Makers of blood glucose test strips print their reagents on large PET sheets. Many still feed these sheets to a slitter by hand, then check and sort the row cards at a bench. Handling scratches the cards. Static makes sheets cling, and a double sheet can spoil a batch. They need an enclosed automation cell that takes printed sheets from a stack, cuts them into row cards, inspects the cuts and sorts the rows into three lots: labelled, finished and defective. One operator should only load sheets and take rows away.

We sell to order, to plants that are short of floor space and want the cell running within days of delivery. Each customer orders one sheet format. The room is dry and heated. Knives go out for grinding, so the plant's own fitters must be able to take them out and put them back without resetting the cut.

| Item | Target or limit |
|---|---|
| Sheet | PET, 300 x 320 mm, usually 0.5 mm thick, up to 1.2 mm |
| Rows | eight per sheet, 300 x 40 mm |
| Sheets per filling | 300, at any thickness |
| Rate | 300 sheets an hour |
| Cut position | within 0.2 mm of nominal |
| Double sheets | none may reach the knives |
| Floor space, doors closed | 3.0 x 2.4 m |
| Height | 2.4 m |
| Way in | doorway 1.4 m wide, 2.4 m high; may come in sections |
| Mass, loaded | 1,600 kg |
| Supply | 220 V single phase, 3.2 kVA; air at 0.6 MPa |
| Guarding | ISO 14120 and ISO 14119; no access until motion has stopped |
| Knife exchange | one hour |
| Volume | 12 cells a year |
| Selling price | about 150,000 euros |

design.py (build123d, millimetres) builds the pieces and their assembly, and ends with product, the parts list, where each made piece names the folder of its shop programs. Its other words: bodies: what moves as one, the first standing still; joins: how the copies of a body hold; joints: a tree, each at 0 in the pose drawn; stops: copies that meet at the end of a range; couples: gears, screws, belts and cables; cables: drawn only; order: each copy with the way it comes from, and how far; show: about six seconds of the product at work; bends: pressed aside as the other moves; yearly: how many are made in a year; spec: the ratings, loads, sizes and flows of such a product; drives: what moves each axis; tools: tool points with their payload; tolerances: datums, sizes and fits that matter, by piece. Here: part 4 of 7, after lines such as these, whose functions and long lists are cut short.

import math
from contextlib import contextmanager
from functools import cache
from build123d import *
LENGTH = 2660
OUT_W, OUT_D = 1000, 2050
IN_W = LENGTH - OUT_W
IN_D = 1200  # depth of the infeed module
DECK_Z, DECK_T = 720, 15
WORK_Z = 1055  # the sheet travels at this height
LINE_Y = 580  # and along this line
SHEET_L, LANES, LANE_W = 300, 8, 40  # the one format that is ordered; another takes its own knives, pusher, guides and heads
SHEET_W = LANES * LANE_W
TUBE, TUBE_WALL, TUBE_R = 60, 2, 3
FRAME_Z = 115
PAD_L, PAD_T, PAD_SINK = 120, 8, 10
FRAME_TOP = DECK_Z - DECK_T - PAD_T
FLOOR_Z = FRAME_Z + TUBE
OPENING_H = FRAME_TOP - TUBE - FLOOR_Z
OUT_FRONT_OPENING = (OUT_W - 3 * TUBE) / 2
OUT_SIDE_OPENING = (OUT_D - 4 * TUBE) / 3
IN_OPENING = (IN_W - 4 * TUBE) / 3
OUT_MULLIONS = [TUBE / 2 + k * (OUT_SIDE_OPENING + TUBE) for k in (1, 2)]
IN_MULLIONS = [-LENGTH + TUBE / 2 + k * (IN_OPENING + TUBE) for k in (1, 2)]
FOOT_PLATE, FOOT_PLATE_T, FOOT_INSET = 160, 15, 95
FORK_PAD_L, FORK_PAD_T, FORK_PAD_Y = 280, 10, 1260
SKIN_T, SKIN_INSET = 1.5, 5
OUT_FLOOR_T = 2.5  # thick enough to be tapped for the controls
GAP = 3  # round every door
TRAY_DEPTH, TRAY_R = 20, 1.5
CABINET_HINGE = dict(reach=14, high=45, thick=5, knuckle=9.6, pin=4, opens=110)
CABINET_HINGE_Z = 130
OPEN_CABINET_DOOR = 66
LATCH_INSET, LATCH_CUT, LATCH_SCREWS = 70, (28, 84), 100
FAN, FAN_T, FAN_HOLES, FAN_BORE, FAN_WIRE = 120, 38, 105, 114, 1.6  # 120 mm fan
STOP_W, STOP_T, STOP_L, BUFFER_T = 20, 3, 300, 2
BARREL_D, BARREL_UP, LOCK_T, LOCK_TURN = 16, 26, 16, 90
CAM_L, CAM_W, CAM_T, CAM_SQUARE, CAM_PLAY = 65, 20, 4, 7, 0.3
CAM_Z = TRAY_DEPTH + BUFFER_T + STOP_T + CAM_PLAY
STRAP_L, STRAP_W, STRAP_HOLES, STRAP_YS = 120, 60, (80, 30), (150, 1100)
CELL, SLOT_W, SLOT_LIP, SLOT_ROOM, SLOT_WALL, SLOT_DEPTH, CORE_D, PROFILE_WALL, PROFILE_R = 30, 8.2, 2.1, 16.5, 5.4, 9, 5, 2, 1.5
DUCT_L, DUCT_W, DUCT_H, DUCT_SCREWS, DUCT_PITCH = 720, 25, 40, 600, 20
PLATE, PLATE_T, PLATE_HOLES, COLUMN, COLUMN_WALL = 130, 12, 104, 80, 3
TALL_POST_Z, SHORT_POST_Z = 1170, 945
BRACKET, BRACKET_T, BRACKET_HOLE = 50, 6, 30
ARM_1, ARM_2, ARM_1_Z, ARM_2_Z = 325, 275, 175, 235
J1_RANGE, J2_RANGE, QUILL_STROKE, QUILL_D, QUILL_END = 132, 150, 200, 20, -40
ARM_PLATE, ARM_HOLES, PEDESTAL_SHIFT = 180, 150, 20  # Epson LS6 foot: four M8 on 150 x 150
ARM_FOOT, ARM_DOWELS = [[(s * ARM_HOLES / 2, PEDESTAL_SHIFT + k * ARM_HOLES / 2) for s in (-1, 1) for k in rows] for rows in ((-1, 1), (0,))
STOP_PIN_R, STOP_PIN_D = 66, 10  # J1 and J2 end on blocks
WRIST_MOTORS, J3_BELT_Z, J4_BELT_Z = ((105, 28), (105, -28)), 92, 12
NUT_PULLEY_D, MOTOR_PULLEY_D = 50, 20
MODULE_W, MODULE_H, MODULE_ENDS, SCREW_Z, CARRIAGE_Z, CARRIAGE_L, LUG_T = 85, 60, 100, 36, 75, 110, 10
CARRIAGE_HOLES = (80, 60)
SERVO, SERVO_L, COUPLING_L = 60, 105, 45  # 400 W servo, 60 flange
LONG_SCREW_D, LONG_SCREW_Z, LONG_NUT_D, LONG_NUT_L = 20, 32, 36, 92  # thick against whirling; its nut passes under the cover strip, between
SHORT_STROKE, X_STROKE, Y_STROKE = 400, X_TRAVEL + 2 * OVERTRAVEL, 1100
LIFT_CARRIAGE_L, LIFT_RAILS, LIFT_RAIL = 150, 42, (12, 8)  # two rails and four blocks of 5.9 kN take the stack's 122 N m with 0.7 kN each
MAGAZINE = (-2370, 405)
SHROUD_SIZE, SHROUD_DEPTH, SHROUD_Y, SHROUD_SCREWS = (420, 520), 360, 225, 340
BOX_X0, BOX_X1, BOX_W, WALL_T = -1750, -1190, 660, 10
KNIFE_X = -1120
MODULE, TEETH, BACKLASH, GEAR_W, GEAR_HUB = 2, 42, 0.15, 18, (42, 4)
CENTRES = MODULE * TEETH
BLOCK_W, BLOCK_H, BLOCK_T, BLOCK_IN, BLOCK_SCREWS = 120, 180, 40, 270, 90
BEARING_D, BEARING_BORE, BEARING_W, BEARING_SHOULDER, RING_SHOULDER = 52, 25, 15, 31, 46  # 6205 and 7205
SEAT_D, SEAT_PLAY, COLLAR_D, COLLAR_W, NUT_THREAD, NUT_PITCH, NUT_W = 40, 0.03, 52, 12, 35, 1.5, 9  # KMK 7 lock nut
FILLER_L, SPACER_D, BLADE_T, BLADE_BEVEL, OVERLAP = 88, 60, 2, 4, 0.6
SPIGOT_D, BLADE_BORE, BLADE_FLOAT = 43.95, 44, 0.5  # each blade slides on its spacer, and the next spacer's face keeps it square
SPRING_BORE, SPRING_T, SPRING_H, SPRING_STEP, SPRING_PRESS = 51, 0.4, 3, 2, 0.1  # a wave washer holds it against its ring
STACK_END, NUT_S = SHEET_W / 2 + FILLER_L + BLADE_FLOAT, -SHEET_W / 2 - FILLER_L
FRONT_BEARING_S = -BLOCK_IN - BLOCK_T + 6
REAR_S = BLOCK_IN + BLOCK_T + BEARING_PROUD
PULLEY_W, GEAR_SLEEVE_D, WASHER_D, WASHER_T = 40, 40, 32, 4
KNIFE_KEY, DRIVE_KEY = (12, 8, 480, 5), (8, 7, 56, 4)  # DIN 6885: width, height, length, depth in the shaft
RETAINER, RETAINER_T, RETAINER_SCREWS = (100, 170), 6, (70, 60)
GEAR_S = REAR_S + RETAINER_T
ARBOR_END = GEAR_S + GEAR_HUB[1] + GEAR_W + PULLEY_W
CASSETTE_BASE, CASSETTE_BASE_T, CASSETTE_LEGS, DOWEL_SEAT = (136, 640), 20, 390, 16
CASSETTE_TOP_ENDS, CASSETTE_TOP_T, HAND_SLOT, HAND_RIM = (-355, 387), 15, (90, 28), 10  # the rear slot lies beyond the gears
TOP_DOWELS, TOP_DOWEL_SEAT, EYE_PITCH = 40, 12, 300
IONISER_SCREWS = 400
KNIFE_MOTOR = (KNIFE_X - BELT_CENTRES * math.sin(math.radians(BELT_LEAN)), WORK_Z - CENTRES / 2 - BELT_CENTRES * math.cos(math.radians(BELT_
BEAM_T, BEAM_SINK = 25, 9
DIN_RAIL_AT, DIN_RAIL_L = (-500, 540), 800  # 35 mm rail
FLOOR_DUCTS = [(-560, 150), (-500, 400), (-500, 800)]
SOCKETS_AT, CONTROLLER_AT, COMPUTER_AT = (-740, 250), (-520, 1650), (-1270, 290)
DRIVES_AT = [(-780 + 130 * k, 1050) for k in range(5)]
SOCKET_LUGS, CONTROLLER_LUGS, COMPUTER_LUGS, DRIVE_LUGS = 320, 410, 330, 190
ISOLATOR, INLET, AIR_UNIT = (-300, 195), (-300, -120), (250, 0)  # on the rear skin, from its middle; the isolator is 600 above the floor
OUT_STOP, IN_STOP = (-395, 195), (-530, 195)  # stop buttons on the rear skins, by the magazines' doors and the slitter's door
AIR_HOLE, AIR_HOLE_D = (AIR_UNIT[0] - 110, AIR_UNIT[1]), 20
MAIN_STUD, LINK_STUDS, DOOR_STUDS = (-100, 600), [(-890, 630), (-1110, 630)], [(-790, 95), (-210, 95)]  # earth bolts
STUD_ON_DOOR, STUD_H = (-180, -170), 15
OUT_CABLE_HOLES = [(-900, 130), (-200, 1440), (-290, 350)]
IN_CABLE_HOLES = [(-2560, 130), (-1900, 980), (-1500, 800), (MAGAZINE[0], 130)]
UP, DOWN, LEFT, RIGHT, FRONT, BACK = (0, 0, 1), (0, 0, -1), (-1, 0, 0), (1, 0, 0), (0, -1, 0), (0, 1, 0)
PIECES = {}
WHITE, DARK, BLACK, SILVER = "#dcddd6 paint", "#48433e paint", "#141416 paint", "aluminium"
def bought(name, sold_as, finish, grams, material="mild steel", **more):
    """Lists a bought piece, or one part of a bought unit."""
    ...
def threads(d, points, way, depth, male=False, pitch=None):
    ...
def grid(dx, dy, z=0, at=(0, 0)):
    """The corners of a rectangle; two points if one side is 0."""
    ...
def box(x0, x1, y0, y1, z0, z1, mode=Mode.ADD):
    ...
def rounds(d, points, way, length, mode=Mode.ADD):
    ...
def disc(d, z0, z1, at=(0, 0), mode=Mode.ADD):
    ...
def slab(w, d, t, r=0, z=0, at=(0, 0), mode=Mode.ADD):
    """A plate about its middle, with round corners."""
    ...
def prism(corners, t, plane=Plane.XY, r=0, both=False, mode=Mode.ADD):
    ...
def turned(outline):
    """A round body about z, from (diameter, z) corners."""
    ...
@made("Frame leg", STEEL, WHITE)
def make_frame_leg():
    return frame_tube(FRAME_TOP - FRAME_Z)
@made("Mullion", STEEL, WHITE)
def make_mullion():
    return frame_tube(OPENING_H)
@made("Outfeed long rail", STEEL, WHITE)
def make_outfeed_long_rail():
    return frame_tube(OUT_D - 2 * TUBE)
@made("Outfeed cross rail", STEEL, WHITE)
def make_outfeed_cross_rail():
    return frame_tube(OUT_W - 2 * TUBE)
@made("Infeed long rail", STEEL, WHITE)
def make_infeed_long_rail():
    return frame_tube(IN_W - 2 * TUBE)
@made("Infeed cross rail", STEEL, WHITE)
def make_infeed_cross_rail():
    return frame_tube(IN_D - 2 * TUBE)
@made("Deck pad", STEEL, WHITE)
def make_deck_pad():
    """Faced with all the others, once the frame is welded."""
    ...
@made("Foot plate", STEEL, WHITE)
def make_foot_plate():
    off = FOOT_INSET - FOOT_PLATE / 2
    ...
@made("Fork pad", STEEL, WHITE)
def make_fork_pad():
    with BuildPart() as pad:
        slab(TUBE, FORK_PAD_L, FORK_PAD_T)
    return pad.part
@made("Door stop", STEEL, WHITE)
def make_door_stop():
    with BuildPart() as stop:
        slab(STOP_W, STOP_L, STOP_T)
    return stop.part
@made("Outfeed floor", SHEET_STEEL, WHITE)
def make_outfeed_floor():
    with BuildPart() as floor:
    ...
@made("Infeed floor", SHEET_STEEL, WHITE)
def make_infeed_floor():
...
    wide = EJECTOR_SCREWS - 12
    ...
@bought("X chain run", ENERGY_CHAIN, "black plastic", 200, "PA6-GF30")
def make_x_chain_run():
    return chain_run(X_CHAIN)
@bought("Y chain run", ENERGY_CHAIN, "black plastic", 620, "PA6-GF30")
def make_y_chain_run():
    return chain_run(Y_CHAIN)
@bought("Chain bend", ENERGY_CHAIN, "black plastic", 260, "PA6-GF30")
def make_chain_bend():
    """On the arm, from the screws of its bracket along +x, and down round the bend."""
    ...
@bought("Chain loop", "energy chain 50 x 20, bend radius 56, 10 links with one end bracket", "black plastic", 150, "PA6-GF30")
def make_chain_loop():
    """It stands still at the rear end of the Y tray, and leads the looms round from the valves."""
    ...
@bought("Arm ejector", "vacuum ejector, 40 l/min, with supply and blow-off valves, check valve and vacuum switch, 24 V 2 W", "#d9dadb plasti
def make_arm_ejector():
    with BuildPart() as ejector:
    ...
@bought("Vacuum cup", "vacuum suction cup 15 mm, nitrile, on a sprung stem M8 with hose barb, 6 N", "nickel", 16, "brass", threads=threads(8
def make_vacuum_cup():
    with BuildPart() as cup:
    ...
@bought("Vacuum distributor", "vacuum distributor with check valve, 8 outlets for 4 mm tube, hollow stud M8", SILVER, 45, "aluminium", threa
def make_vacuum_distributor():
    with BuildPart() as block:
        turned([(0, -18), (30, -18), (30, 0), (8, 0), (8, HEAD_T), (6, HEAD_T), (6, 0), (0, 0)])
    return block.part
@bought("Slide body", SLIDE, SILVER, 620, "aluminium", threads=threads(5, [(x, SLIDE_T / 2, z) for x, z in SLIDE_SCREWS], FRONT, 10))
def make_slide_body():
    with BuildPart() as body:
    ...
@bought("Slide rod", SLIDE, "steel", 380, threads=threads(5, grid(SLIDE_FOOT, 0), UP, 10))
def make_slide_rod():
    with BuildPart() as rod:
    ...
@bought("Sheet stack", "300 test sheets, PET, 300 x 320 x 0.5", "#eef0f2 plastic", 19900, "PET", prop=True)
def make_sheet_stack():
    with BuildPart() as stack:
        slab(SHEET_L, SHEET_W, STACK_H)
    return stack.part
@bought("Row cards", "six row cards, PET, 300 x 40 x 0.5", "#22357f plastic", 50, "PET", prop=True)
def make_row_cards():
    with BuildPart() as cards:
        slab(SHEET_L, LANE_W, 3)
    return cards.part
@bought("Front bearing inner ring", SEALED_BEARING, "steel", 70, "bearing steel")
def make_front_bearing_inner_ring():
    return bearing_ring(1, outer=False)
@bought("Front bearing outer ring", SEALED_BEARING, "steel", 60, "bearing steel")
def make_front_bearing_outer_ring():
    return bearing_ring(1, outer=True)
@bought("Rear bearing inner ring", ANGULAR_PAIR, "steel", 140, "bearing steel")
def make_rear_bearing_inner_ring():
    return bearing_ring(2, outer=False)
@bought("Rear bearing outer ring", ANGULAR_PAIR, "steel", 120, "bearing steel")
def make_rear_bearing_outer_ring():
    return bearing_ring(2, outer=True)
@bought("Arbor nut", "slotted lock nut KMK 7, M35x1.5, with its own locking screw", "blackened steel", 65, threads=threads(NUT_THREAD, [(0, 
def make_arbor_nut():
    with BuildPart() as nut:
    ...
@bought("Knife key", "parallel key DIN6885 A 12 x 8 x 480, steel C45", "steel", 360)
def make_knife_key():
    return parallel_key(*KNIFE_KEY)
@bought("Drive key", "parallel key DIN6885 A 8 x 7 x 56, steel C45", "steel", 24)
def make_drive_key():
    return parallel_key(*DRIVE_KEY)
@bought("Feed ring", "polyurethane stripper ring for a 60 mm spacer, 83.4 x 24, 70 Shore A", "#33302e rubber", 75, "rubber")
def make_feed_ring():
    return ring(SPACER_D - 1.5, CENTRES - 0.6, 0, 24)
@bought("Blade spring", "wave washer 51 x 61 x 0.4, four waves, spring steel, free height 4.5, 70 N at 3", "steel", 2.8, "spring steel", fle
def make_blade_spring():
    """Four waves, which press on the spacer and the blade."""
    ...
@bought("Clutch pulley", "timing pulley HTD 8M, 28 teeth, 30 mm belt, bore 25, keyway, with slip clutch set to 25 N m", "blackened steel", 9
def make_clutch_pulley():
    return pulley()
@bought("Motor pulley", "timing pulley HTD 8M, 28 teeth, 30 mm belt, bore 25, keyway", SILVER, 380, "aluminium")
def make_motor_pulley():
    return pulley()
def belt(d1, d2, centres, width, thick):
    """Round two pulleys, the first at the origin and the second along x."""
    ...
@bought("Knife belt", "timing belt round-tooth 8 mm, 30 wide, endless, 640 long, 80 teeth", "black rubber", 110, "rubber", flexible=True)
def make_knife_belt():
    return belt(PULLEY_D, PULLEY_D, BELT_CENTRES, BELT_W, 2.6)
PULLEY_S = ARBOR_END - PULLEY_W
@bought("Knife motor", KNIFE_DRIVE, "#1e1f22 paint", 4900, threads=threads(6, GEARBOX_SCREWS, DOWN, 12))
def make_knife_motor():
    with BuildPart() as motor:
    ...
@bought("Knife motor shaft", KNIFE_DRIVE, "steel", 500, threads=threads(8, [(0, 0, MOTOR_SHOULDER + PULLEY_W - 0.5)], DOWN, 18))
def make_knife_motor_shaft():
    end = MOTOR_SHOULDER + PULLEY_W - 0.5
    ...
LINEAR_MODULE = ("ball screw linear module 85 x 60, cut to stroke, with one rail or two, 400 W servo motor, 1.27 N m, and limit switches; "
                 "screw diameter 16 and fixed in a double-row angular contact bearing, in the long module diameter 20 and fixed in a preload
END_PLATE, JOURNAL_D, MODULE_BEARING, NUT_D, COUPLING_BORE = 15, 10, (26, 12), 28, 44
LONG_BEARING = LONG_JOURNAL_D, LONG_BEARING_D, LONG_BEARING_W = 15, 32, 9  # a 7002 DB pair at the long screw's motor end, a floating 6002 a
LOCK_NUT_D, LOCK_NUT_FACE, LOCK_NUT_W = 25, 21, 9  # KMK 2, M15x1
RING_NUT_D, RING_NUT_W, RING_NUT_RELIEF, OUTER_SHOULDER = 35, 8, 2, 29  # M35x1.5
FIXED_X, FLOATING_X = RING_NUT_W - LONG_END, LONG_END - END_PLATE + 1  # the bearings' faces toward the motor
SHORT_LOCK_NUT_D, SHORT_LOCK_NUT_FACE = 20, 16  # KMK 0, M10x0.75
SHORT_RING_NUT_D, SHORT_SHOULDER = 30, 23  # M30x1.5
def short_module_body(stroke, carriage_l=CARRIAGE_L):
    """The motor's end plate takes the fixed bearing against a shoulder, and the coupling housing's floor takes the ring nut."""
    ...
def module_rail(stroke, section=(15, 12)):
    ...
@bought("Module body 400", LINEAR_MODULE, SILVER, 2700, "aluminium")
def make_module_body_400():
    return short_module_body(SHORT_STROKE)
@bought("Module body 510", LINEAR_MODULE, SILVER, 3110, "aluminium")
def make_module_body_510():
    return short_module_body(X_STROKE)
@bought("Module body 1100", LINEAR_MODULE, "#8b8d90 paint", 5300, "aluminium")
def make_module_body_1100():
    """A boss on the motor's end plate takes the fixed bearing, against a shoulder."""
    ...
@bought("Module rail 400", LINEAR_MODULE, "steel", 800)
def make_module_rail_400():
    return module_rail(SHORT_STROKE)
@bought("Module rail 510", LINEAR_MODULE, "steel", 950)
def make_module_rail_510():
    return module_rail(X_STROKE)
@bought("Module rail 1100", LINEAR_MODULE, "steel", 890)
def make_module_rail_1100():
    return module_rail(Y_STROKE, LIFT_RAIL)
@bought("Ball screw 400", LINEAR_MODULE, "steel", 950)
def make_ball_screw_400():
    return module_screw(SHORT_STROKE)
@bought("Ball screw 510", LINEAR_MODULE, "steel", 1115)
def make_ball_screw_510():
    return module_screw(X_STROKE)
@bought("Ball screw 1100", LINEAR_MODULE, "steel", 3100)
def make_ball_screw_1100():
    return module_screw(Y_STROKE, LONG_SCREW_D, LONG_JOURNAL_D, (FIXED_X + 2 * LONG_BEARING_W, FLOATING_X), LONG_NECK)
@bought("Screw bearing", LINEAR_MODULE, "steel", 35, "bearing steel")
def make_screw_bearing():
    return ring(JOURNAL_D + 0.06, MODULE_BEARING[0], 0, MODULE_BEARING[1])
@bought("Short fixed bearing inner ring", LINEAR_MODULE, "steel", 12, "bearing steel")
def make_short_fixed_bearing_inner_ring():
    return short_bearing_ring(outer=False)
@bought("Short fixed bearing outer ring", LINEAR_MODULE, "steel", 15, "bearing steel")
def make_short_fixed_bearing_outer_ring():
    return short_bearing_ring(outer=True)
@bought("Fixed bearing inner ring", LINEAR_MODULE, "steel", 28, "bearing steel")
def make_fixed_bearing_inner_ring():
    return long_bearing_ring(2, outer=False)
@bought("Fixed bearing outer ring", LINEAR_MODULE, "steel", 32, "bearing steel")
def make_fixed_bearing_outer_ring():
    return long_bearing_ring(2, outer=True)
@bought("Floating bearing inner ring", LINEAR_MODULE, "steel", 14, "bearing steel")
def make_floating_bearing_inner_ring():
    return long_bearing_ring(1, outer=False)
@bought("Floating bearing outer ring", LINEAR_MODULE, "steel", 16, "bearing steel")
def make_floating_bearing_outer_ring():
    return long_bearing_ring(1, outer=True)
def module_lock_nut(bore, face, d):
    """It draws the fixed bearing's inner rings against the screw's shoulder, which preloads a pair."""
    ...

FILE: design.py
def module_ring_nut(bore, d):
    """It clamps the fixed bearing's outer rings in the end plate."""
    with BuildPart() as nut:
        turned([(bore, 0), (d, 0), (d, -RING_NUT_W), (bore, -RING_NUT_W)])
        with Locations((0, 0, -RING_NUT_W)):
            Box(d + 1, 4, 4, mode=Mode.SUBTRACT)
    return nut.part


@bought("Module lock nut", LINEAR_MODULE, "blackened steel", 18)
def make_module_lock_nut():
    return module_lock_nut(LONG_JOURNAL_D, LOCK_NUT_FACE, LOCK_NUT_D)


@bought("Module ring nut", LINEAR_MODULE, "blackened steel", 18)
def make_module_ring_nut():
    return module_ring_nut(OUTER_SHOULDER, RING_NUT_D)


@bought("Short module lock nut", LINEAR_MODULE, "blackened steel", 14)
def make_short_module_lock_nut():
    return module_lock_nut(JOURNAL_D, SHORT_LOCK_NUT_FACE, SHORT_LOCK_NUT_D)


@bought("Short module ring nut", LINEAR_MODULE, "blackened steel", 18)
def make_short_module_ring_nut():
    return module_ring_nut(SHORT_SHOULDER, SHORT_RING_NUT_D)


def module_carriage(length, rails, section, nut_d=NUT_D, screw_z=SCREW_Z):
    with BuildPart() as carriage:
        slab(length, MODULE_W, CARRIAGE_Z - MODULE_H, z=MODULE_H)
        slab(length, 70, MODULE_H - 10, z=10)
        slab(length, 62, 7, z=52, mode=Mode.SUBTRACT)
        for _, y, _ in grid(0, rails):
            slab(length, section[0] + 0.06, section[1] + 0.03, z=8, at=(0, y), mode=Mode.SUBTRACT)
        rounds(nut_d, [(-length / 2, 0, screw_z)], RIGHT, length, Mode.SUBTRACT)
        rounds(6, grid(*CARRIAGE_HOLES, CARRIAGE_Z), DOWN, 12, Mode.SUBTRACT)
    return carriage.part


CARRIAGE_THREADS = threads(6, grid(*CARRIAGE_HOLES, CARRIAGE_Z), DOWN, 12)


@bought("Carriage", LINEAR_MODULE, "#e4e5e6 paint", 950, "aluminium", threads=CARRIAGE_THREADS)
def make_carriage():
    return module_carriage(CARRIAGE_L, 0, (15, 12))


@bought("Carriage 1100", LINEAR_MODULE, "#e4e5e6 paint", 900, "aluminium", threads=CARRIAGE_THREADS)
def make_carriage_1100():
    return module_carriage(CARRIAGE_L, LIFT_RAILS, LIFT_RAIL, LONG_NUT_D, LONG_SCREW_Z)


@bought("Lift carriage", LINEAR_MODULE, "#e4e5e6 paint", 1350, "aluminium", threads=CARRIAGE_THREADS)
def make_lift_carriage():
    return module_carriage(LIFT_CARRIAGE_L, LIFT_RAILS, LIFT_RAIL)


@bought("Lift module body", LINEAR_MODULE, SILVER, 2700, "aluminium")
def make_lift_module_body():
    return short_module_body(SHORT_STROKE, LIFT_CARRIAGE_L)


@bought("Lift rail", LINEAR_MODULE, "steel", 400)
def make_lift_rail():
    return module_rail(SHORT_STROKE, LIFT_RAIL)


@bought("Ball nut", LINEAR_MODULE, "steel", 170)
def make_ball_nut():
    return ring(16.06, NUT_D, -25, 25)


@bought("Ball nut 1100", LINEAR_MODULE, "steel", 500)
def make_ball_nut_1100():
    return ring(LONG_SCREW_D + 0.06, LONG_NUT_D, -LONG_NUT_L / 2, LONG_NUT_L / 2)


def servo_case(side, length, shaft_d, braked=False):
    """Flange on z = 0 and body below: stator between two end shields, and the encoder's cap."""
    cap = length / 5
    with BuildPart() as case:
        slab(side, side, cap - length, side / 8)
        disc(side * 0.9, -length, cap - length)
        disc(side / 2 + 0.6, cap - length + 10, -10, mode=Mode.SUBTRACT)
        disc(side * 0.7, 3 - length, cap - length, mode=Mode.SUBTRACT)
        disc(shaft_d + 0.06, -length if braked else cap - length, 0, mode=Mode.SUBTRACT)
    return case.part


def servo_rotor(side, length, shaft_d, out):
    """Magnets, shaft and encoder disc."""
    cap = length / 5
    disc(shaft_d, cap - length - 4, out)
    disc(side / 2, cap - length + 11, -11)
    disc(side * 0.6, cap - length - 5, cap - length - 4)


@bought("Module motor", LINEAR_MODULE, "#1b1c1f paint", 950)
def make_module_motor():
    return servo_case(SERVO, SERVO_L, 14)


@bought("Module rotor", LINEAR_MODULE, "steel", 350)
def make_module_rotor():
    with BuildPart() as rotor:
        servo_rotor(SERVO, SERVO_L, 14, COUPLING_L - 22)
    return rotor.part


BRAKE_DISC = (-13, -10)  # from the motor's rear face


def brake_disc(side, length, shaft_d):
    """The shaft runs on through the motor's cap, and carries the friction disc."""
    disc(shaft_d, BRAKE_DISC[0] - length - 4, -length / 2)
    disc(side * 0.7, *[z - length for z in BRAKE_DISC])


def spring_brake(side, length, shaft_d, long):
    """Behind the motor. Its springs grip the disc until its coil is fed."""
    with BuildPart() as brake:
        disc(side * 0.9, -length - long, -length)
        disc(shaft_d + 1, BRAKE_DISC[0] - length - 5, -length, mode=Mode.SUBTRACT)
        disc(side * 0.7 + 1, BRAKE_DISC[0] - length - 0.1, BRAKE_DISC[1] - length + 0.1, mode=Mode.SUBTRACT)
    return brake.part


@bought("Lift motor", LINEAR_MODULE, "#1b1c1f paint", 950)
def make_lift_motor():
    return servo_case(SERVO, SERVO_L, 14, braked=True)


@bought("Lift rotor", LINEAR_MODULE, "steel", 410)
def make_lift_rotor():
    with BuildPart() as rotor:
        servo_rotor(SERVO, SERVO_L, 14, COUPLING_L - 22)
        brake_disc(SERVO, SERVO_L, 14)
    return rotor.part


@bought("Lift brake", LINEAR_MODULE, "#1b1c1f paint", 400)
def make_lift_brake():
    return spring_brake(SERVO, SERVO_L, 14, 35)


# ---------------------------------------------------------------- the SCARA arm, bought complete

SCARA = "SCARA robot 600 mm, 6 kg, with four servo motors, strain wave reducers and ball screw spline"
ARM_WHITE = "#e6eae6 paint"
JOINT_H, ROLLER_Z, ROLLER_D, ROLLER_PITCH_D = 51, 28, 94, 74  # from the motor's flange to the output face
ARM_1_H, ARM_2_H, COVER_H, NOSE_H = 53, 50, 160, 120
J2_FLANGE_Z = ARM_1_Z + ARM_1_H + JOINT_H - ARM_2_Z
BALL_NUT_Z, WRIST_NUT_D, WRIST_BEARING_D = (62, 106), 40, 56
CONDUIT_BASE, CONDUIT_TOP, CONDUIT_D = (0, 100), (-12, 0), 26
J1_STOP, J2_STOP = [STOP_PIN_R * math.sin(math.radians(a)) - STOP_PIN_D / 2 for a in (J1_RANGE, J2_RANGE)]  # half the width of each stop block


def joint_room(flange_z, s):
    """Seats for the motor's shaft, the gear, the crossed roller bearing and the seal."""
    for d, z0, z1 in ((30, 0, 8), (70, 8, ROLLER_Z), (ROLLER_D, ROLLER_Z, JOINT_H)):
        disc(d, *sorted((flange_z + s * z0, flange_z + s * z1)), mode=Mode.SUBTRACT)


@bought("Arm base", SCARA, ARM_WHITE, 3900, "aluminium")
def make_arm_base():
    flange_z = ARM_1_Z - JOINT_H
    with BuildPart() as base:
        slab(116, 190, ARM_1_Z - 14, 16, at=(0, 35))
        fillet(base.edges().group_by(Axis.Z)[-1], 6)
        slab(ARM_PLATE, ARM_PLATE, 10, 8, at=(0, PEDESTAL_SHIFT))
        box(-J1_STOP, J1_STOP, 38, 70, ARM_1_Z - 20, ARM_1_Z - 3)
        disc(108, flange_z, ARM_1_Z - 2)
        slab(106, 180, flange_z, 11, at=(0, 35), mode=Mode.SUBTRACT)
        joint_room(flange_z, 1)
        disc(CONDUIT_D + 10, flange_z, ARM_1_Z + 10, CONDUIT_BASE)
        disc(CONDUIT_D + 2, flange_z, ARM_1_Z + 10, CONDUIT_BASE, Mode.SUBTRACT)
        rounds(24, [(0, 120, 60)], BACK, 12, Mode.SUBTRACT)
        rounds(9, [(x, y, 0) for x, y in ARM_FOOT], UP, 10, Mode.SUBTRACT)
        rounds(6.03, [(x, y, 0) for x, y in ARM_DOWELS], UP, 10, Mode.SUBTRACT)
    return base.part


@bought("Joint motor", SCARA, "#1b1c1f paint", 650)
def make_joint_motor():
    return servo_case(SERVO, SERVO_L, 9)


@bought("Joint rotor", SCARA, "steel", 220)
def make_joint_rotor():
    with BuildPart() as rotor:
        servo_rotor(SERVO, SERVO_L, 9, 20)
    return rotor.part


@bought("Wave generator", SCARA, "steel", 90)
def make_wave_generator():
    return ring(9, 49.4, 9, 17)


@bought("Circular spline", SCARA, "steel", 110)
def make_circular_spline():
    return ring(51, 70, 8, 16)


@bought("Flexspline", SCARA, "steel", 70)
def make_flexspline():
    with BuildPart() as cup:
        turned([(49.6, 8.5), (50.8, 8.5), (50.8, 38), (32, 38), (32, 42), (16, 42), (16, 36), (32, 36), (32, 37.4), (49.6, 37.4)])
    return cup.part


@bought("Crossed roller outer ring", SCARA, "steel", 320, "bearing steel")
def make_crossed_roller_outer_ring():
    with BuildPart() as outer:
        turned([(ROLLER_PITCH_D + 0.06, ROLLER_Z), (ROLLER_D, ROLLER_Z), (ROLLER_D, 44), (ROLLER_PITCH_D + 0.06, 44), (ROLLER_PITCH_D + 0.06, 40), (ROLLER_PITCH_D + 8.06, 36), (ROLLER_PITCH_D + 0.06, 32)])
    return outer.part


@bought("Crossed roller inner ring", SCARA, "steel", 480, "bearing steel")
def make_crossed_roller_inner_ring():
    with BuildPart() as inner:
        turned([(54, ROLLER_Z + 0.5), (ROLLER_PITCH_D, ROLLER_Z + 0.5), (ROLLER_PITCH_D, 32), (ROLLER_PITCH_D + 8, 36), (ROLLER_PITCH_D, 40), (ROLLER_PITCH_D, JOINT_H), (16, JOINT_H), (16, 42), (54, 42)])
    return inner.part


@bought("Joint seal", SCARA, "black rubber", 12, "rubber")
def make_joint_seal():
    return ring(ROLLER_PITCH_D, ROLLER_D, 44, 49)


@bought("Arm 1", SCARA, ARM_WHITE, 2100, "aluminium")
def make_arm_1():
    """A ribbed casting, open underneath."""
    with BuildPart() as arm:
        with BuildSketch():
            with Locations((ARM_1 / 2, 0)):
                SlotCenterToCenter(ARM_1, 104)
        extrude(amount=ARM_1_H)
        fillet(arm.edges().group_by(Axis.Z)[-1], 9)
        for y in (-24, 24):
            slab(ARM_1 - 50, 42, ARM_1_H - 7, 12, at=(ARM_1 / 2 + 25, y), mode=Mode.SUBTRACT)
        disc(STOP_PIN_D, -12, ARM_1_H - 5, (STOP_PIN_R, 0))
        box(ARM_1 - 72, ARM_1 - 54, -J2_STOP, J2_STOP, ARM_1_H - 2, ARM_1_H + 5.5)
    return arm.part


def arm_2_plan(z, inset):
    half = [(-64 + inset, 62 - inset), (200, 62 - inset), (ARM_2 + 52 - inset, 48 - inset)]
    with BuildSketch(Plane.XY.offset(z)) as plan:
        Polygon(*[(x, -y) for x, y in half], *half[::-1], align=None)
        fillet(plan.vertices(), 40 - inset)
    return plan.sketch


@bought("Arm 2", SCARA, "#d5dbd6 paint", 2300, "aluminium")
def make_arm_2():
    (x3, y3), (x4, y4) = WRIST_MOTORS
    with BuildPart() as arm:
        extrude(arm_2_plan(0, 0), amount=ARM_2_H)
        fillet(arm.edges().group_by(Axis.Z)[0], 4)
        extrude(arm_2_plan(6, 4), amount=ARM_2_H, mode=Mode.SUBTRACT)
        disc(104, -5, J2_FLANGE_Z)
        joint_room(J2_FLANGE_Z, -1)
        disc(STOP_PIN_D, -6, 0, (STOP_PIN_R, 0))
        box(x4 - 24, x4 + 22, y4 - 31, y4 + 22, 25, 28)
        disc(12, 25, 28, (x4, y4), Mode.SUBTRACT)
        for y in (-36, 36):
            disc(12, 6, BALL_NUT_Z[0], (ARM_2, y))
        slab(68, 86, 10, 20, z=BALL_NUT_Z[0], at=(ARM_2, 0))
        disc(WRIST_BEARING_D, -5, BALL_NUT_Z[1], (ARM_2, 0), Mode.SUBTRACT)
    return arm.part


@bought("Arm 2 cover", SCARA, ARM_WHITE, 520, "ABS")
def make_arm_2_cover():
    """High over the motors, and falling toward the quill."""
    def shell(wall):
        with BuildPart() as body:
            loft([arm_2_plan(ARM_2_H, wall), arm_2_plan(COVER_H + 10, wall + 5)])
            top = [(-80, COVER_H - wall), (70 - wall / 5, COVER_H - wall), (175 - wall / 5, NOSE_H - wall), (350, NOSE_H - wall)]
            prism([(-80, -40), *top, (350, -40)], 80, Plane.XZ, r=12, both=True, mode=Mode.INTERSECT)
            crown = [face for face in body.faces() if face.normal_at().Z > 0.7]
            fillet([edge for face in crown for edge in face.edges() if sum(edge in other.edges() for other in crown) == 1], 10 - wall)
        return body.part
    with BuildPart() as cover:
        add(shell(0))
        add(shell(3), mode=Mode.SUBTRACT)
        disc(CONDUIT_D + 10, COVER_H - 3, COVER_H + 14, CONDUIT_TOP)
        disc(CONDUIT_D + 2, COVER_H - 3, COVER_H + 14, CONDUIT_TOP, Mode.SUBTRACT)
        disc(34, NOSE_H - 3, NOSE_H, (ARM_2, 0), Mode.SUBTRACT)
    return cover.part


@bought("User connectors", SCARA, "#2a2c30 plastic", 90, "ABS")
def make_user_connectors():
    with BuildPart() as panel:
        slab(50, 70, 3, 6)
        slab(18, 44, 22, 3, at=(-8, 0))
        rounds(12, grid(0, 44, at=(14, 0)) + [(14, 0, 0)], UP, 26)
    return panel.part


@bought("Encoder board", SCARA, "#1f6b3a plastic", 60, "FR4")
def make_encoder_board():
    """It gathers the four encoders' leads, and carries the cell that keeps their count."""
    with BuildPart() as board:
        slab(70, 60, 1.6, z=6)
        rounds(6, grid(60, 50), UP, 6)
        rounds(14.5, [(-25, 16, 14.5)], RIGHT, 50)
        with Locations((0, -16, 11.6)), GridLocations(16, 0, 4, 1):
            Box(12, 7, 8)
    return board.part


WRIST_MOTOR, WRIST_MOTOR_L, WRIST_SHAFT = 40, 58, 8


@bought("Wrist motor", SCARA, "#1b1c1f paint", 330)
def make_wrist_motor():
    return servo_case(WRIST_MOTOR, WRIST_MOTOR_L, WRIST_SHAFT)


@bought("Quill motor", SCARA, "#1b1c1f paint", 330)
def make_quill_motor():
    return servo_case(WRIST_MOTOR, WRIST_MOTOR_L, WRIST_SHAFT, braked=True)


@bought("Quill brake", SCARA, "steel", 180)
def make_quill_brake():
    return spring_brake(WRIST_MOTOR, WRIST_MOTOR_L, WRIST_SHAFT, J3_BELT_Z - 4 - WRIST_MOTOR_L - 6)


@bought("Roll gearhead", SCARA, "steel", 240)
def make_roll_gearhead():
    return ring(WRIST_SHAFT + 0.06, WRIST_MOTOR, 0, 30)


def wrist_rotor(out, braked=False):
    with BuildPart() as rotor:
        servo_rotor(WRIST_MOTOR, WRIST_MOTOR_L, WRIST_SHAFT, out)
        disc(MOTOR_PULLEY_D, out, out + 12)
        if braked:
            brake_disc(WRIST_MOTOR, WRIST_MOTOR_L, WRIST_SHAFT)
    return rotor.part


@bought("Quill rotor", SCARA, "steel", 90)
def make_quill_rotor():
    return wrist_rotor(4, braked=True)


@bought("Roll rotor", SCARA, "steel", 100)
def make_roll_rotor():
    return wrist_rotor(34)


def wrist_nut(z0, z1, belt_z):
    with BuildPart() as nut:
        disc(WRIST_NUT_D, z0, z1)
        disc(NUT_PULLEY_D, belt_z, belt_z + 12)
        disc(QUILL_D + 0.06, z0, z1, mode=Mode.SUBTRACT)
    return nut.part


@bought("Quill ball nut", SCARA, "steel", 330)
def make_quill_ball_nut():
    return wrist_nut(*BALL_NUT_Z, J3_BELT_Z)


@bought("Spline nut", SCARA, "steel", 330)
def make_spline_nut():
    return wrist_nut(-5, 40, J4_BELT_Z)


@bought("Nut bearing", SCARA, "steel", 80, "bearing steel")
def make_nut_bearing():
    return ring(WRIST_NUT_D + 0.06, WRIST_BEARING_D, 0, 10)


@bought("Wrist belt", SCARA, "black rubber", 8, "rubber", flexible=True)
def make_wrist_belt():
    return belt(NUT_PULLEY_D, MOTOR_PULLEY_D, math.hypot(ARM_2 - WRIST_MOTORS[0][0], WRIST_MOTORS[0][1]), 10, 1.2)


@bought("Quill", SCARA, "steel", 560)
def make_quill():
    """Hollow, with a stop collar at each end of its stroke, and a flat for the tool's set screw."""
    upper = BALL_NUT_Z[1] + QUILL_STROKE
    with BuildPart() as quill:
        disc(QUILL_D - 0.02, QUILL_END, upper + 10)
        disc(30, -15, -5)
        disc(30, upper, upper + 8)
        disc(14, QUILL_END, upper + 10, mode=Mode.SUBTRACT)
        box(QUILL_D / 2 - 1, QUILL_D, -10, 10, QUILL_END + HUB_SET_Z - 5, QUILL_END + HUB_SET_Z + 5, Mode.SUBTRACT)
    return quill.part


# ---------------------------------------------------------------- where each copy goes, in the order of assembly

PLACES, BODIES = {}, {"frame": []}
JOINS, JOINTS, STOPS, COUPLES, DRIVES, TOOLS, BENDS = [], [], [], [], [], [], []
FANS, SWITCHES = [], []
STEPS, FRAMES, ON = [[]], [Location()], ["frame"]


@contextmanager
def within(place=Location(), body=None):
    """What is put inside is placed from there, and moves with that body."""
    FRAMES.append(FRAMES[-1] * place)
    ON.append(body or ON[-1])
    yield
    FRAMES.pop(), ON.pop()


def point(*p):
    return [round(v, 4) for v in (FRAMES[-1] * Pos(*p)).position]


def heading(way):
    return [round(v, 6) for v in Vector(point(*(Vector(way) * 1000))) / 1000 - Vector(point(0, 0, 0)) / 1000]


def facing(at, way, x=None):
    return Plane(origin=at, z_dir=way, x_dir=x).location


def copy(piece, place=Location(), body=None):
    PLACES.setdefault(piece, []).append(FRAMES[-1] * place)
    name = f"{piece}-{len(PLACES[piece])}"
    BODIES.setdefault(body or ON[-1], []).append(name)
    return name


def step(names, come=UP, travel=200, path=None, **how):
    """They come in straight, or by the moves of a path, which lead from their place outward."""
    way = {"path": [[round(a - b, 4) for a, b in zip(point(*move), point(0, 0, 0))] for move in path]} if path else {"from": heading(come), "travel": travel}
    STEPS[-1].append({"put": names, **way, **how})
    return names


def put(piece, place=Location(), come=UP, travel=200, **how):
    return step([copy(piece, place)], come, travel, **how)[0]


def put_all(piece, places, come=UP, travel=200, **how):
    return step([copy(piece, place) for place in places], come, travel, **how)

def screws(head, d, length, points, way, **how):
    """Screws whose heads lie on the points and face that way."""
    name = f"{head} screw M{d}x{length}"
    PIECES[name] = dict(bought=f"{STANDARD[head]} M{d}x{length}", **({"finish": "stainless steel"} if head == "Countersunk" else {}))
    return put_all(name, [facing(p, way) for p in points], way, length + 25, **how)


def hammer_nuts(points, way, along):
    """Dropped into a slot at the points on its face, and turned a quarter."""
    for p in points:
        put("Hammer nut", facing(Vector(p) - Vector(way) * SLOT_LIP, way, along), way, 30, turn={"at": point(*p), "axis": heading(way), "angle": 90})


@contextmanager
def group(name, come=UP, travel=200, **how):
    """Built aside, then put in as one."""
    STEPS.append([])
    yield
    steps = STEPS.pop()
    STEPS[-1].append({"group": name, "steps": steps})
    step(["@" + name], come, travel, **how)


def join(kind, name, *others):
    JOINS.extend([name, other, kind] for other in others)


def joint(name, kind, on, moves, at, axis, span=None, **more):
    JOINTS.append(dict(name=name, type=kind, on=on, moves=moves, at=point(*at), axis=heading(axis), **({"range": list(span)} if span else {}), **more))


def shifted(points, dx=0, dy=0, dz=0):
    return [(p[0] + dx, p[1] + dy, (p[2] if len(p) > 2 else 0) + dz) for p in points]


def lying(at, along):
    """A profile along a line, with its y up."""
    return facing(at, along, Vector(UP).cross(Vector(along)))


def cabinet_frame(place, long, deep, mullions, long_rail, cross_rail, floor, end_mullions):
    """Welded from the bottom up, along x. Gives the uprights and rails by where they lie."""
    ys, xs, tubes = (TUBE / 2, deep - TUBE / 2), (TUBE / 2, long - TUBE / 2), {}
    with within(place):
        for z in (FRAME_Z + TUBE / 2, FRAME_TOP - TUBE / 2):
            low = z < FLOOR_Z
            rails = put_all(long_rail, [lying((TUBE, y, z), RIGHT) for y in ys])
            tubes["low" if low else "top"] = rails
            for rail, y in zip(rails, ys):
                for x in xs:
                    if low:
                        tubes[x, y] = put("Frame leg", Pos(x, y, FRAME_Z))
                    join("weld", rail, tubes[x, y])
                for x in mullions if not low else ():
                    join("weld", rail, tubes[x, y])
            for x in (*xs, *mullions):
                cross = tubes[x, low] = put(cross_rail, lying((x, TUBE, z), BACK))
                join("weld", cross, *([tubes[x, y] for y in ys] if x in xs else rails))
                if end_mullions and x in xs and not low:
                    join("weld", cross, tubes[x, deep / 2])
            if low:
                for x in mullions:
                    for rail, y in zip(rails, ys):
                        tubes[x, y] = put("Mullion", Pos(x, y, FLOOR_Z))
                        join("weld", tubes[x, y], rail)
                for x in xs if end_mullions else ():
                    tubes[x, deep / 2] = put("Mullion", Pos(x, deep / 2, FLOOR_Z))
                    join("weld", tubes[x, deep / 2], tubes[x, True])
                tubes["floor"] = put(floor[0], Pos(long / 2, deep / 2, FLOOR_Z) * Rot(Z=floor[1]))
                join("weld", tubes["floor"], *rails, *[tubes[x, True] for x in (*xs, *mullions)])  # stitch welds all round, and plug welds
    return tubes


def nearest(at, *pieces):
    """The copy of these tubes whose axis passes nearest to a point."""
    def distance(place):
        local = (place.inverse() * Pos(at)).position
        return math.hypot(local.X, local.Y)
    return min((distance(place), f"{piece}-{k + 1}") for piece in pieces for k, place in enumerate(PLACES.get(piece, ())))[1]


def upright_at(*p):
    return nearest(point(*p), "Frame leg", "Mullion")


def cabinet_door(name, piece, start, opening, hand, angle=0):
    """hand 1: hinged on the left. Gives the door's place, for its fittings."""
    hinge_x, free_x = (start, start + opening)[::hand]
    mid_z, off = FLOOR_Z + OPENING_H / 2, CABINET_HINGE["thick"]
    stop_at = facing((free_x - hand * STOP_W / 2, TRAY_DEPTH + BUFFER_T, mid_z), BACK, RIGHT)
    stop = put("Door stop", stop_at, FRONT)
    join("weld", stop, upright_at(free_x + hand * TUBE / 2, TUBE / 2, mid_z))
    upright, pin = upright_at(hinge_x - hand * TUBE / 2, TUBE / 2, mid_z), (hinge_x + hand * GAP / 2, -off, mid_z)
    joint(name, "hinge", "frame", name, pin, (0, 0, -hand), (-angle, CABINET_HINGE["opens"] - angle), after={name + " lock": LOCK_TURN})
    closed = Pos(pin) * Rot(Y=90 - 90 * hand)
    swung = closed * Rot(Z=-angle)
    leaf_at = swung * facing(((opening - GAP) / 2, off, 0), BACK, RIGHT)
    with within(leaf_at, name):
        door = put(piece, come=DOWN if not angle else RIGHT)
        if piece == "Fan door":
            join("weld", put("Earth stud", Pos(STUD_ON_DOOR[0], hand * STUD_ON_DOOR[1], SKIN_T), travel=30), door)
    for z in (-CABINET_HINGE_Z, CABINET_HINGE_Z):
        leaves = step([copy("Cabinet hinge frame leaf", closed * Pos(Z=z)), copy("Cabinet hinge door leaf", swung * Pos(Z=z), name)], (0, 0, math.copysign(1, z * hand)))
        join("weld", leaves[0], upright)
        join("weld", leaves[1], door)
    STOPS.append(dict(joint=name, at=CABINET_HINGE["opens"] - angle, between=leaves[::-1]))
    return dict(name=name, door=door, stop=stop, hand=hand, angle=angle, opening=opening, fan=piece == "Fan door", leaf=FRAMES[-1] * leaf_at,
                buffer=FRAMES[-1] * stop_at * Pos(hand * (STOP_W / 2 - 8), 0, -BUFFER_T))


def door_fittings(name, door, stop, hand, angle, opening, fan, leaf, buffer):
    with within(buffer):
        held = put("Door buffer", path=[(-hand * 25, 0, 0), (0, 0, 100), (0, -400, 0)])
    join("glue", held, stop)
    STOPS.append(dict(joint=name, at=-angle, between=[door, held]))
    latch = (opening / 2 - GAP - LATCH_INSET, 0)
    with within(leaf, name):
        lock, from_inside = name + " lock", [(0, 0, 100), (0, -hand * 500, 0)]
        with within(Pos(latch[0], -hand * BARREL_UP)):
            case, barrel = step([copy("Lock case", Rot(Z=90 + 90 * hand)), copy("Lock barrel", body=lock)], DOWN, 40)
            joint(lock, "hinge", name, lock, (0, 0, 0), UP, (0, LOCK_TURN), holds_by=[barrel, case])
            with within(body=lock):
                put("Lock cam", Pos(Z=CAM_Z), path=from_inside)
                screws("Button", 5, 10, [(0, 0, CAM_Z + CAM_T)], UP, path=from_inside)
        STOPS.extend(dict(joint=lock, at=at, between=[barrel, case]) for at in (0, LOCK_TURN))
        screws("Button", 4, 6, grid(0, LATCH_SCREWS, SKIN_T, latch), UP, path=from_inside)
        if fan:
            FANS.append((name, leaf, hand))
            put("Fan", Pos(Z=SKIN_T), UP, 60)
            put("Fan guard", Pos(Z=SKIN_T + FAN_T), UP, 40)
            put("Fan guard", Pos(Z=-FAN_WIRE), DOWN, 40)
            screws("Cap", 4, 50, grid(FAN_HOLES, FAN_HOLES, -FAN_WIRE), DOWN)
            put_all("Nut M4", [Pos(p) for p in grid(FAN_HOLES, FAN_HOLES, SKIN_T + FAN_T + FAN_WIRE)], UP, 30)


def on_floor(at, up=0):
    return (*at, FLOOR_Z + (SKIN_T if at[0] < -OUT_W else OUT_FLOOR_T) + up)


def cabinets():
    """Two weldments, each with its pads, foot plates, skins and doors. They are powder coated before anything else goes on."""
    inner = cabinet_frame(IN_FRONT, IN_W, IN_D, [x + LENGTH for x in IN_MULLIONS], "Infeed long rail", "Infeed cross rail", ("Infeed floor", 0), False)
    outer = cabinet_frame(OUT_SIDE, OUT_D, OUT_W, OUT_MULLIONS, "Outfeed long rail", "Outfeed cross rail", ("Outfeed floor", -90), True)
    rails = {True: ("Infeed long rail", "Infeed cross rail"), False: ("Outfeed long rail", "Outfeed cross rail")}
    for x, y, turn in IN_PADS + OUT_PADS:
        join("weld", put("Deck pad", Pos(x, y, FRAME_TOP) * Rot(Z=turn)), nearest((x, y, FRAME_TOP - TUBE / 2), *rails[x < -OUT_W][:1 if bool(turn) != (x < -OUT_W) else 2]))
    left, right, rear, far = FOOT_INSET - LENGTH, -FOOT_INSET, IN_D - FOOT_INSET, OUT_D - FOOT_INSET
    beside, middle = -OUT_W - FOOT_INSET, IN_MULLIONS[0] + 57
    castors = [(left, FOOT_INSET, 0), (left, rear, 270), (middle, FOOT_INSET, 0), (middle, rear, 270), (right, far, 180), (FOOT_INSET - OUT_W, far, 270),
               *[(x, OUT_MULLIONS[0] + 65, 0) for x in (-250, -750)]]
    castors += [(beside, 295, 90), (beside, IN_D - 295, 90), (FOOT_INSET - OUT_W, 330, 0), (right, 330, 90)]  # each module rolls on six of its own
    feet = [(beside, FOOT_INSET, 90), (beside, rear, 180), (FOOT_INSET - OUT_W, FOOT_INSET, 0), (right, FOOT_INSET, 90),
            *[(x, OUT_MULLIONS[1] + 65, 0) for x in (-250, -750)], *[(IN_MULLIONS[0] - 65, y, 90) for y in (400, 800)]]
    for x, y, turn in castors + feet:
        join("weld", put("Foot plate", Pos(x, y, UNDER_PLATE) * Rot(Z=turn), DOWN, 60), nearest((x, y, FRAME_Z), *rails[x < -OUT_W]))
    for x in (-TUBE / 2, TUBE / 2 - OUT_W):
        join("weld", put("Fork pad", Pos(x, FORK_PAD_Y + 80 * (x < -TUBE), FRAME_Z - FORK_PAD_T), DOWN, 60), nearest((x, FORK_PAD_Y, FRAME_Z), "Outfeed long rail"))
    mid_z = (FRAME_Z + FRAME_TOP) / 2
    for wall, width, piece, tubes in ((IN_REAR, IN_W, "Infeed rear skin", (inner["low"][1], inner["top"][1])), (IN_END, IN_D, "Infeed end skin", (inner[TUBE / 2, True], inner[TUBE / 2, False])),
                                      (OUT_REAR, OUT_W, "Outfeed rear skin", (outer[OUT_D - TUBE / 2, True], outer[OUT_D - TUBE / 2, False])),
                                      (OUT_BACK, OUT_D - IN_D, "Outfeed side skin", (outer["low"][1], outer["top"][1]))):
        with within(wall):
            join("weld", put(piece, facing((width / 2, 0, mid_z), FRONT, RIGHT), FRONT), *tubes)  # stitch welds
    doors = []
    for wall, piece, opening, hands in ((IN_FRONT, "Infeed door", IN_OPENING, (-1, 1, -1)), (OUT_FRONT, "Fan door", OUT_FRONT_OPENING, (1, -1)), (OUT_SIDE, "Side door", OUT_SIDE_OPENING, (1, -1, -1))):
        with within(wall):
            for k, hand in enumerate(hands):
                doors.append(cabinet_door(f"{piece.lower()} {k + 1}", piece, TUBE + k * (opening + TUBE), opening, hand, OPEN_CABINET_DOOR * (piece == "Fan door" and k == 0)))
    for x, y, _ in castors:
        put("Castor", Pos(x, y) * Rot(Z=90 if y > OUT_D / 2 else 180), DOWN, 40)
    for x, y, _ in feet:
        put("Nut M16", Pos(x, y, UNDER_PLATE - 8), DOWN, 30)
        step([copy("Levelling foot", Pos(x, y)), copy("Foot pad", Pos(x, y))], DOWN, 60)
    for door in doors:
        door_fittings(**door)


def duct(place, **how):
    with within(place):
        step([copy("Wiring duct"), copy("Duct lid")], UP, 60, **how)


DIN_ROW = ["Terminal block", "Circuit breaker", "Mains filter", "Branch breakers", "Contactor", "Contactor", "Power supply", "Circuit protector",
           "Safety relay", "PLC", "Light controller", "Network switch"]
DIN_XS = [DIN_RAIL_AT[0] + DIN_RAIL_L / 2 - 15 - sum(DIN_UNITS[n][0] + 4 for n in DIN_ROW[:k]) - DIN_UNITS[name][0] / 2 for k, name in enumerate(DIN_ROW)]
CONTROLS_Z = FLOOR_Z + OUT_FLOOR_T
REAR_SKIN, IN_REAR_SKIN = [wall * facing((width / 2, -SKIN_T, (FRAME_Z + FRAME_TOP) / 2), FRONT, RIGHT) for wall, width in ((OUT_REAR, OUT_W), (IN_REAR, IN_W))]
REAR_STOPS = [REAR_SKIN * Pos(*OUT_STOP), IN_REAR_SKIN * Pos(*IN_STOP)]


def controls():
    studs = [MAIN_STUD, *LINK_STUDS, *DOOR_STUDS]
    put_all("Earth bolt", [Pos(on_floor(at)) for at in studs], travel=30)
    put_all("Nut M6", [facing((*at, FLOOR_Z), DOWN) for at in studs], DOWN, 30)
    with within(Pos(Z=CONTROLS_Z)):
        for at in FLOOR_DUCTS:
            duct(Pos(*at))
            screws("Button", 4, 8, grid(DUCT_SCREWS, 0, 2, at), UP)
        rail = put("DIN rail", Pos(*DIN_RAIL_AT), travel=60)
        screws("Button", 4, 6, grid(DUCT_SCREWS, 0, 1, DIN_RAIL_AT), UP)
        for name, x in zip(DIN_ROW, DIN_XS):
            join("snap", put(name, Pos(x, DIN_RAIL_AT[1])), rail)
        for piece, at, lugs in [("Socket strip", SOCKETS_AT, (SOCKET_LUGS, 0)), ("Arm controller", CONTROLLER_AT, (CONTROLLER_LUGS, 200))] + [("Servo drive", at, (0, DRIVE_LUGS)) for at in DRIVES_AT]:
            put(piece, Pos(*at))
            screws("Button", 4, 8, grid(*lugs, 2, at), UP)
    with within(Pos(*COMPUTER_AT, FLOOR_Z + SKIN_T)):
        put("Vision computer")
        screws("Button", 4, 8, grid(COMPUTER_LUGS, 200, 2), UP)
        put_all("Nut M4", [facing(p, DOWN) for p in grid(COMPUTER_LUGS, 200, -SKIN_T)], DOWN, 30)
    put("Lift shroud", facing((MAGAZINE[0], SHROUD_Y, FLOOR_Z + SKIN_T + SHROUD_SIZE[1] / 2), BACK, LEFT), travel=600)
    screws("Button", 6, 12, SHROUD_FOOT_SCREWS, UP)
    put_all("Nut M6", [facing((x, y, FLOOR_Z), DOWN) for x, y, _ in SHROUD_FOOT_SCREWS], DOWN, 30)
    for place in REAR_STOPS:
        with within(place):
            put("Stop contacts", Pos(Z=-SKIN_T), path=[(0, 0, -90), (0, 500, 0)])
            put("Rear stop button", travel=40)
    with within(REAR_SKIN):
        from_inside = [(0, 0, -90), (0, 500, 0)]
        put("Isolator", Pos(*ISOLATOR, -SKIN_T), path=from_inside)
        put("Isolator knob", Pos(*ISOLATOR), travel=40)
        join("snap", put("Skin grommet", Pos(*AIR_HOLE), travel=30), "Outfeed rear skin-1")
        put("Cable gland", Pos(*INLET), travel=40)
        put("Lock nut M20", facing((*INLET, -SKIN_T), DOWN), DOWN, 30)
        put("Air unit", Pos(*AIR_UNIT), travel=60)
        lugs = grid(100, 0, at=(AIR_UNIT[0], AIR_UNIT[1] + 40))
        screws("Button", 4, 8, shifted(lugs, dz=2), UP)
        put_all("Nut M4", [facing(p, DOWN) for p in shifted(lugs, dz=-SKIN_T)], path=from_inside)


def decks():
    for piece, middle, pads, holes, stud in (("Infeed deck", (-OUT_W - IN_W / 2, IN_D / 2), IN_PADS, IN_CABLE_HOLES, LINK_STUDS[1]),
                                             ("Outfeed deck", (-OUT_W / 2, OUT_D / 2), OUT_PADS, OUT_CABLE_HOLES, LINK_STUDS[0])):
        with group(f"{piece.lower()} with its earth bolt"):
            plate = put(piece, Pos(*middle, DECK_Z))
            put("Earth bolt", facing((*stud, DECK_Z - DECK_T), DOWN), DOWN, 30)
        screws("Cap", 8, 12, [(x, y, DECK_Z - PAD_SINK) for x, y, _ in pads], UP)
        for grommet in put_all("Grommet", [Pos(*at, DECK_Z) for at in holes], travel=40):
            join("press", grommet, plate)
    put_all("Joining strap", [Pos(-OUT_W, y, DECK_Z) for y in STRAP_YS])
    screws("Cap", 8, 20, shifted(STRAP_SCREWS, dz=DECK_Z + PAD_T), UP)


def post(name, at, top, pieces=("Post foot", "Short column", "Post head"), holes=PLATE_HOLES, head_t=PLATE_T):
    with within(Pos(*at, DECK_Z)):
        with group(name):
            foot, tube = put(pieces[0]), put(pieces[1], Pos(Z=PLATE_T))
            join("weld", tube, foot, put(pieces[2], Pos(Z=top - DECK_Z - head_t)))
        screws("Cap", 8, 25, grid(holes, holes, PLATE_T), UP)


def linear_module(name, stroke, offset, lead, speed, lifts=False, after=None):
    """The carriage stands offset from mid-travel; its body takes the module's name. One that lifts has two rails and a brake; the long one has two rails,
    and its screw is clamped in a pair of bearings. Screws on lugs and carriages get thread locker."""
    end, turning, long = stroke / 2 + MODULE_ENDS, name + " screw", stroke == Y_STROKE
    screw_z, size = (LONG_SCREW_Z, f" {stroke}") if long else (SCREW_Z, "")
    along = lambda x: facing((x, 0, screw_z), RIGHT, BACK)
    motor_at = along(-end - COUPLING_L)
    kind = "Lift" if lifts else "Module"
    body, motor = copy("Lift module body" if lifts else f"Module body {stroke}"), copy(kind + " motor", motor_at)
    screw, rotor = copy(f"Ball screw {stroke}", along(0), turning), copy(kind + " rotor", motor_at, turning)
    carriage, nut = copy("Lift carriage" if lifts else "Carriage" + size, Pos(offset), name), copy("Ball nut" + size, along(offset), name)
    rest = [copy("Lift rail" if lifts else f"Module rail {stroke}", Pos(p)) for p in grid(0, LIFT_RAILS if lifts or long else 0)]
    if lifts:
        rest.append(copy("Lift brake", motor_at))
    if long:
        for bearing, x in (("Fixed bearing", FIXED_X), ("Floating bearing", FLOATING_X)):
            rest += [copy(bearing + " inner ring", along(x), turning), copy(bearing + " outer ring", along(x))]
        rest += [copy("Module lock nut", along(FIXED_X), turning), copy("Module ring nut", along(FIXED_X))]
    else:
        rest += [copy("Short fixed bearing inner ring", along(-end), turning), copy("Short fixed bearing outer ring", along(-end))]
        rest += [copy("Short module lock nut", along(-end), turning), copy("Short module ring nut", along(-end)), copy("Screw bearing", along(end - END_PLATE))]
    step([body, motor, screw, rotor, carriage, nut, *rest], travel=100)
    screws("Cap", 8, 20, lug_points(stroke, LUG_T), UP)
    span = (-stroke / 2 - offset, stroke / 2 - offset)
    joint(name, "slide", "frame", name, (offset, 0, screw_z), RIGHT, span, **({"after": after} if after else {}))
    joint(turning, "hinge", "frame", turning, (0, 0, screw_z), RIGHT)
    STOPS.extend(dict(joint=name, at=at, between=[carriage, body]) for at in span)
    COUPLES.append(dict(follows=turning, drive=name, ratio=-360 / lead, between=[screw, nut], unit=True))
    force = round(1.27 * 2 * math.pi * 0.9 / (lead / 1000), -1)
    DRIVES.append(dict(joint=name, by=[motor, rotor], rated=force, peak=3 * force, speed=speed, brake=lifts))


def cassette_base():
    for at in CASSETTE_POSTS:
        post(f"cassette leg at {at[1]:g}", at, SHORT_POST_Z)
    with within(Pos(KNIFE_X, LINE_Y, SHORT_POST_Z)):
        base = put("Cassette base")
        screws("Cap", 8, 20, shifted(CASSETTE_LEG_SCREWS, dz=-BEAM_SINK), UP)
        for piece, p in zip(("Diamond pin", "Cassette dowel"), grid(0, 2 * BLOCK_S, CASSETTE_BASE_T - DOWEL_SEAT)):
            join("press", put(piece, Pos(p), travel=40), base)


def shaft_end():
    put("End washer", travel=30)
    put("Lock washer", Pos(Z=WASHER_T), travel=30)
    screws("Cap", 8, 20, [(0, 0, WASHER_T + LOCK_WASHER_T)], UP)


def cassette():
    """The knives are stacked on both arbors at once, then the blocks close them in. It weighs 50 kg: with its belt off, through the rear door, a hoist takes it out through the roof hatch."""
    axes = {"lower arbor": Pos(0, CENTRES / 2), "upper arbor": Pos(0, -CENTRES / 2) * Rot(Z=180 / TEETH)}  # y points down here, z to the rear

    def on(arbor, piece, s, come=DOWN, travel=700, x=0):
        with within(axes[arbor], arbor):
            return put(piece, Pos(x, 0, s), come, travel)

    def bearings(kind, s, come):
        for arbor, axis in axes.items():
            with within(axis * Pos(Z=s)):
                step([copy(f"{kind} bearing inner ring", body=arbor), copy(f"{kind} bearing outer ring")], come, 130)

    def end_screws(s, way):
        for arbor, axis in axes.items():
            with within(axis * facing((0, 0, s), way), arbor):
                shaft_end()

    with group("knife cassette", path=[(0, 0, 12), (0, 64, 0), (0, 0, 950)]):
        with within(facing((KNIFE_X, LINE_Y, WORK_Z), BACK, RIGHT)):
            for arbor, axis in axes.items():
                on(arbor, "Arbor", 0, RIGHT, 100)
                on(arbor, "Knife key", 0, RIGHT, 30, SEAT_D / 2 - KNIFE_KEY[3])
                with within(axis):
                    joint(arbor, "hinge", "frame", arbor, (0, 0, 0), UP)
            for arbor in axes:
                on(arbor, "Filler sleeve", STACK_END - FILLER_L)
            on("lower arbor", "Setting shim", SHEET_W / 2)
            for k in reversed(range(LANES)):
                s = k * LANE_W - SHEET_W / 2
                with group(f"blade holder {k + 1}", DOWN, 700):
                    spacer = on("upper arbor", "Blade spacer", s + BLADE_FLOAT)
                    join("press", on("upper arbor", "Feed ring", s + BLADE_FLOAT + 1, travel=50), spacer)
                    if k < LANES - 1:
                        on("upper arbor", "Blade spring", s + BLADE_FLOAT + SPACER_SHOULDER - SPRING_PRESS, UP, 30)
                        on("upper arbor", "Blade", s + LANE_W - BLADE_T, UP, 30)
                on("lower arbor", "Knife ring", s)
            on("upper arbor", "Setting shim", -SHEET_W / 2, travel=200)
            for arbor in axes:
                on(arbor, "Filler sleeve", NUT_S, travel=200)
                on(arbor, "Arbor nut", NUT_S - NUT_W, travel=100)
            put("Rear end block", Pos(Z=BLOCK_IN) * Rot(Z=180), UP, 150)
            bearings("Rear", REAR_S - 2 * BEARING_W, UP)
            put("Bearing retainer", Pos(Z=REAR_S), UP, 100)
            screws("Button", 6, 16, shifted(RETAINER_POINTS, dz=REAR_S + RETAINER_T), UP)  # to 3 N m, with thread locker
            gears = []
            for arbor in axes:
                on(arbor, "Bearing spacer", REAR_S, UP, 100)
                on(arbor, "Drive key", DRIVE_KEY_S, RIGHT, 30, BEARING_BORE / 2 - DRIVE_KEY[3])
                gears.append(on(arbor, "Arbor gear", GEAR_S, UP, 100))
            for arbor, hub in zip(axes, ("Clutch pulley", "Gear sleeve")):
                on(arbor, hub, PULLEY_S, UP, 70)
            end_screws(ARBOR_END, UP)
            put("Front end block", Pos(Z=-BLOCK_IN) * Rot(X=180), DOWN, 100)
            bearings("Front", FRONT_BEARING_S, DOWN)
            end_screws(FRONT_BEARING_S, DOWN)
        with within(Pos(KNIFE_X, LINE_Y, WORK_Z + BLOCK_H / 2)):
            top = put("Cassette top")
            for pin in put_all("Dowel", [Pos(p) for p in grid(TOP_DOWELS, 2 * BLOCK_S, -8)], travel=40):
                join("press", pin, top)
            put_all("Lifting eye", [Pos(p) for p in grid(0, EYE_PITCH, CASSETTE_TOP_T)], travel=40)
            screws("Cap", 8, 20, grid(BLOCK_SCREWS, 2 * BLOCK_S, CASSETTE_TOP_T - BEAM_SINK), UP)
            with within(facing((BLOCK_W / 2, 0, CASSETTE_TOP_T / 2), RIGHT, BACK)):
                put("Ioniser", travel=40)
                screws("Button", 5, 12, grid(IONISER_SCREWS, 0, 4), UP)
    screws("Cap", 8, 35, grid(BLOCK_SCREWS, 0, SHORT_POST_Z, (KNIFE_X, LINE_Y - BLOCK_S)), DOWN, path=[(0, 0, -45), (0, -600, 0)])
    screws("Cap", 8, 35, grid(BLOCK_SCREWS, 0, SHORT_POST_Z, (KNIFE_X, LINE_Y + BLOCK_S)), DOWN)
    COUPLES.append(dict(follows="upper arbor", drive="lower arbor", ratio=-1, between=gears[::-1]))


def brackets(places):
    for place in places:
        with within(place):
            put("Angle bracket", come=(0, 1, 1), travel=60)
            screws("Cap", 8, 20, [(0, BRACKET_HOLE, BRACKET_T)], UP)
            screws("Cap", 8, 16, [(0, BRACKET_T, BRACKET_HOLE)], BACK)


MOTOR_PLACE = facing((KNIFE_MOTOR[0], LINE_Y + BOX_W / 2 - WALL_T, KNIFE_MOTOR[1]), BACK, RIGHT)
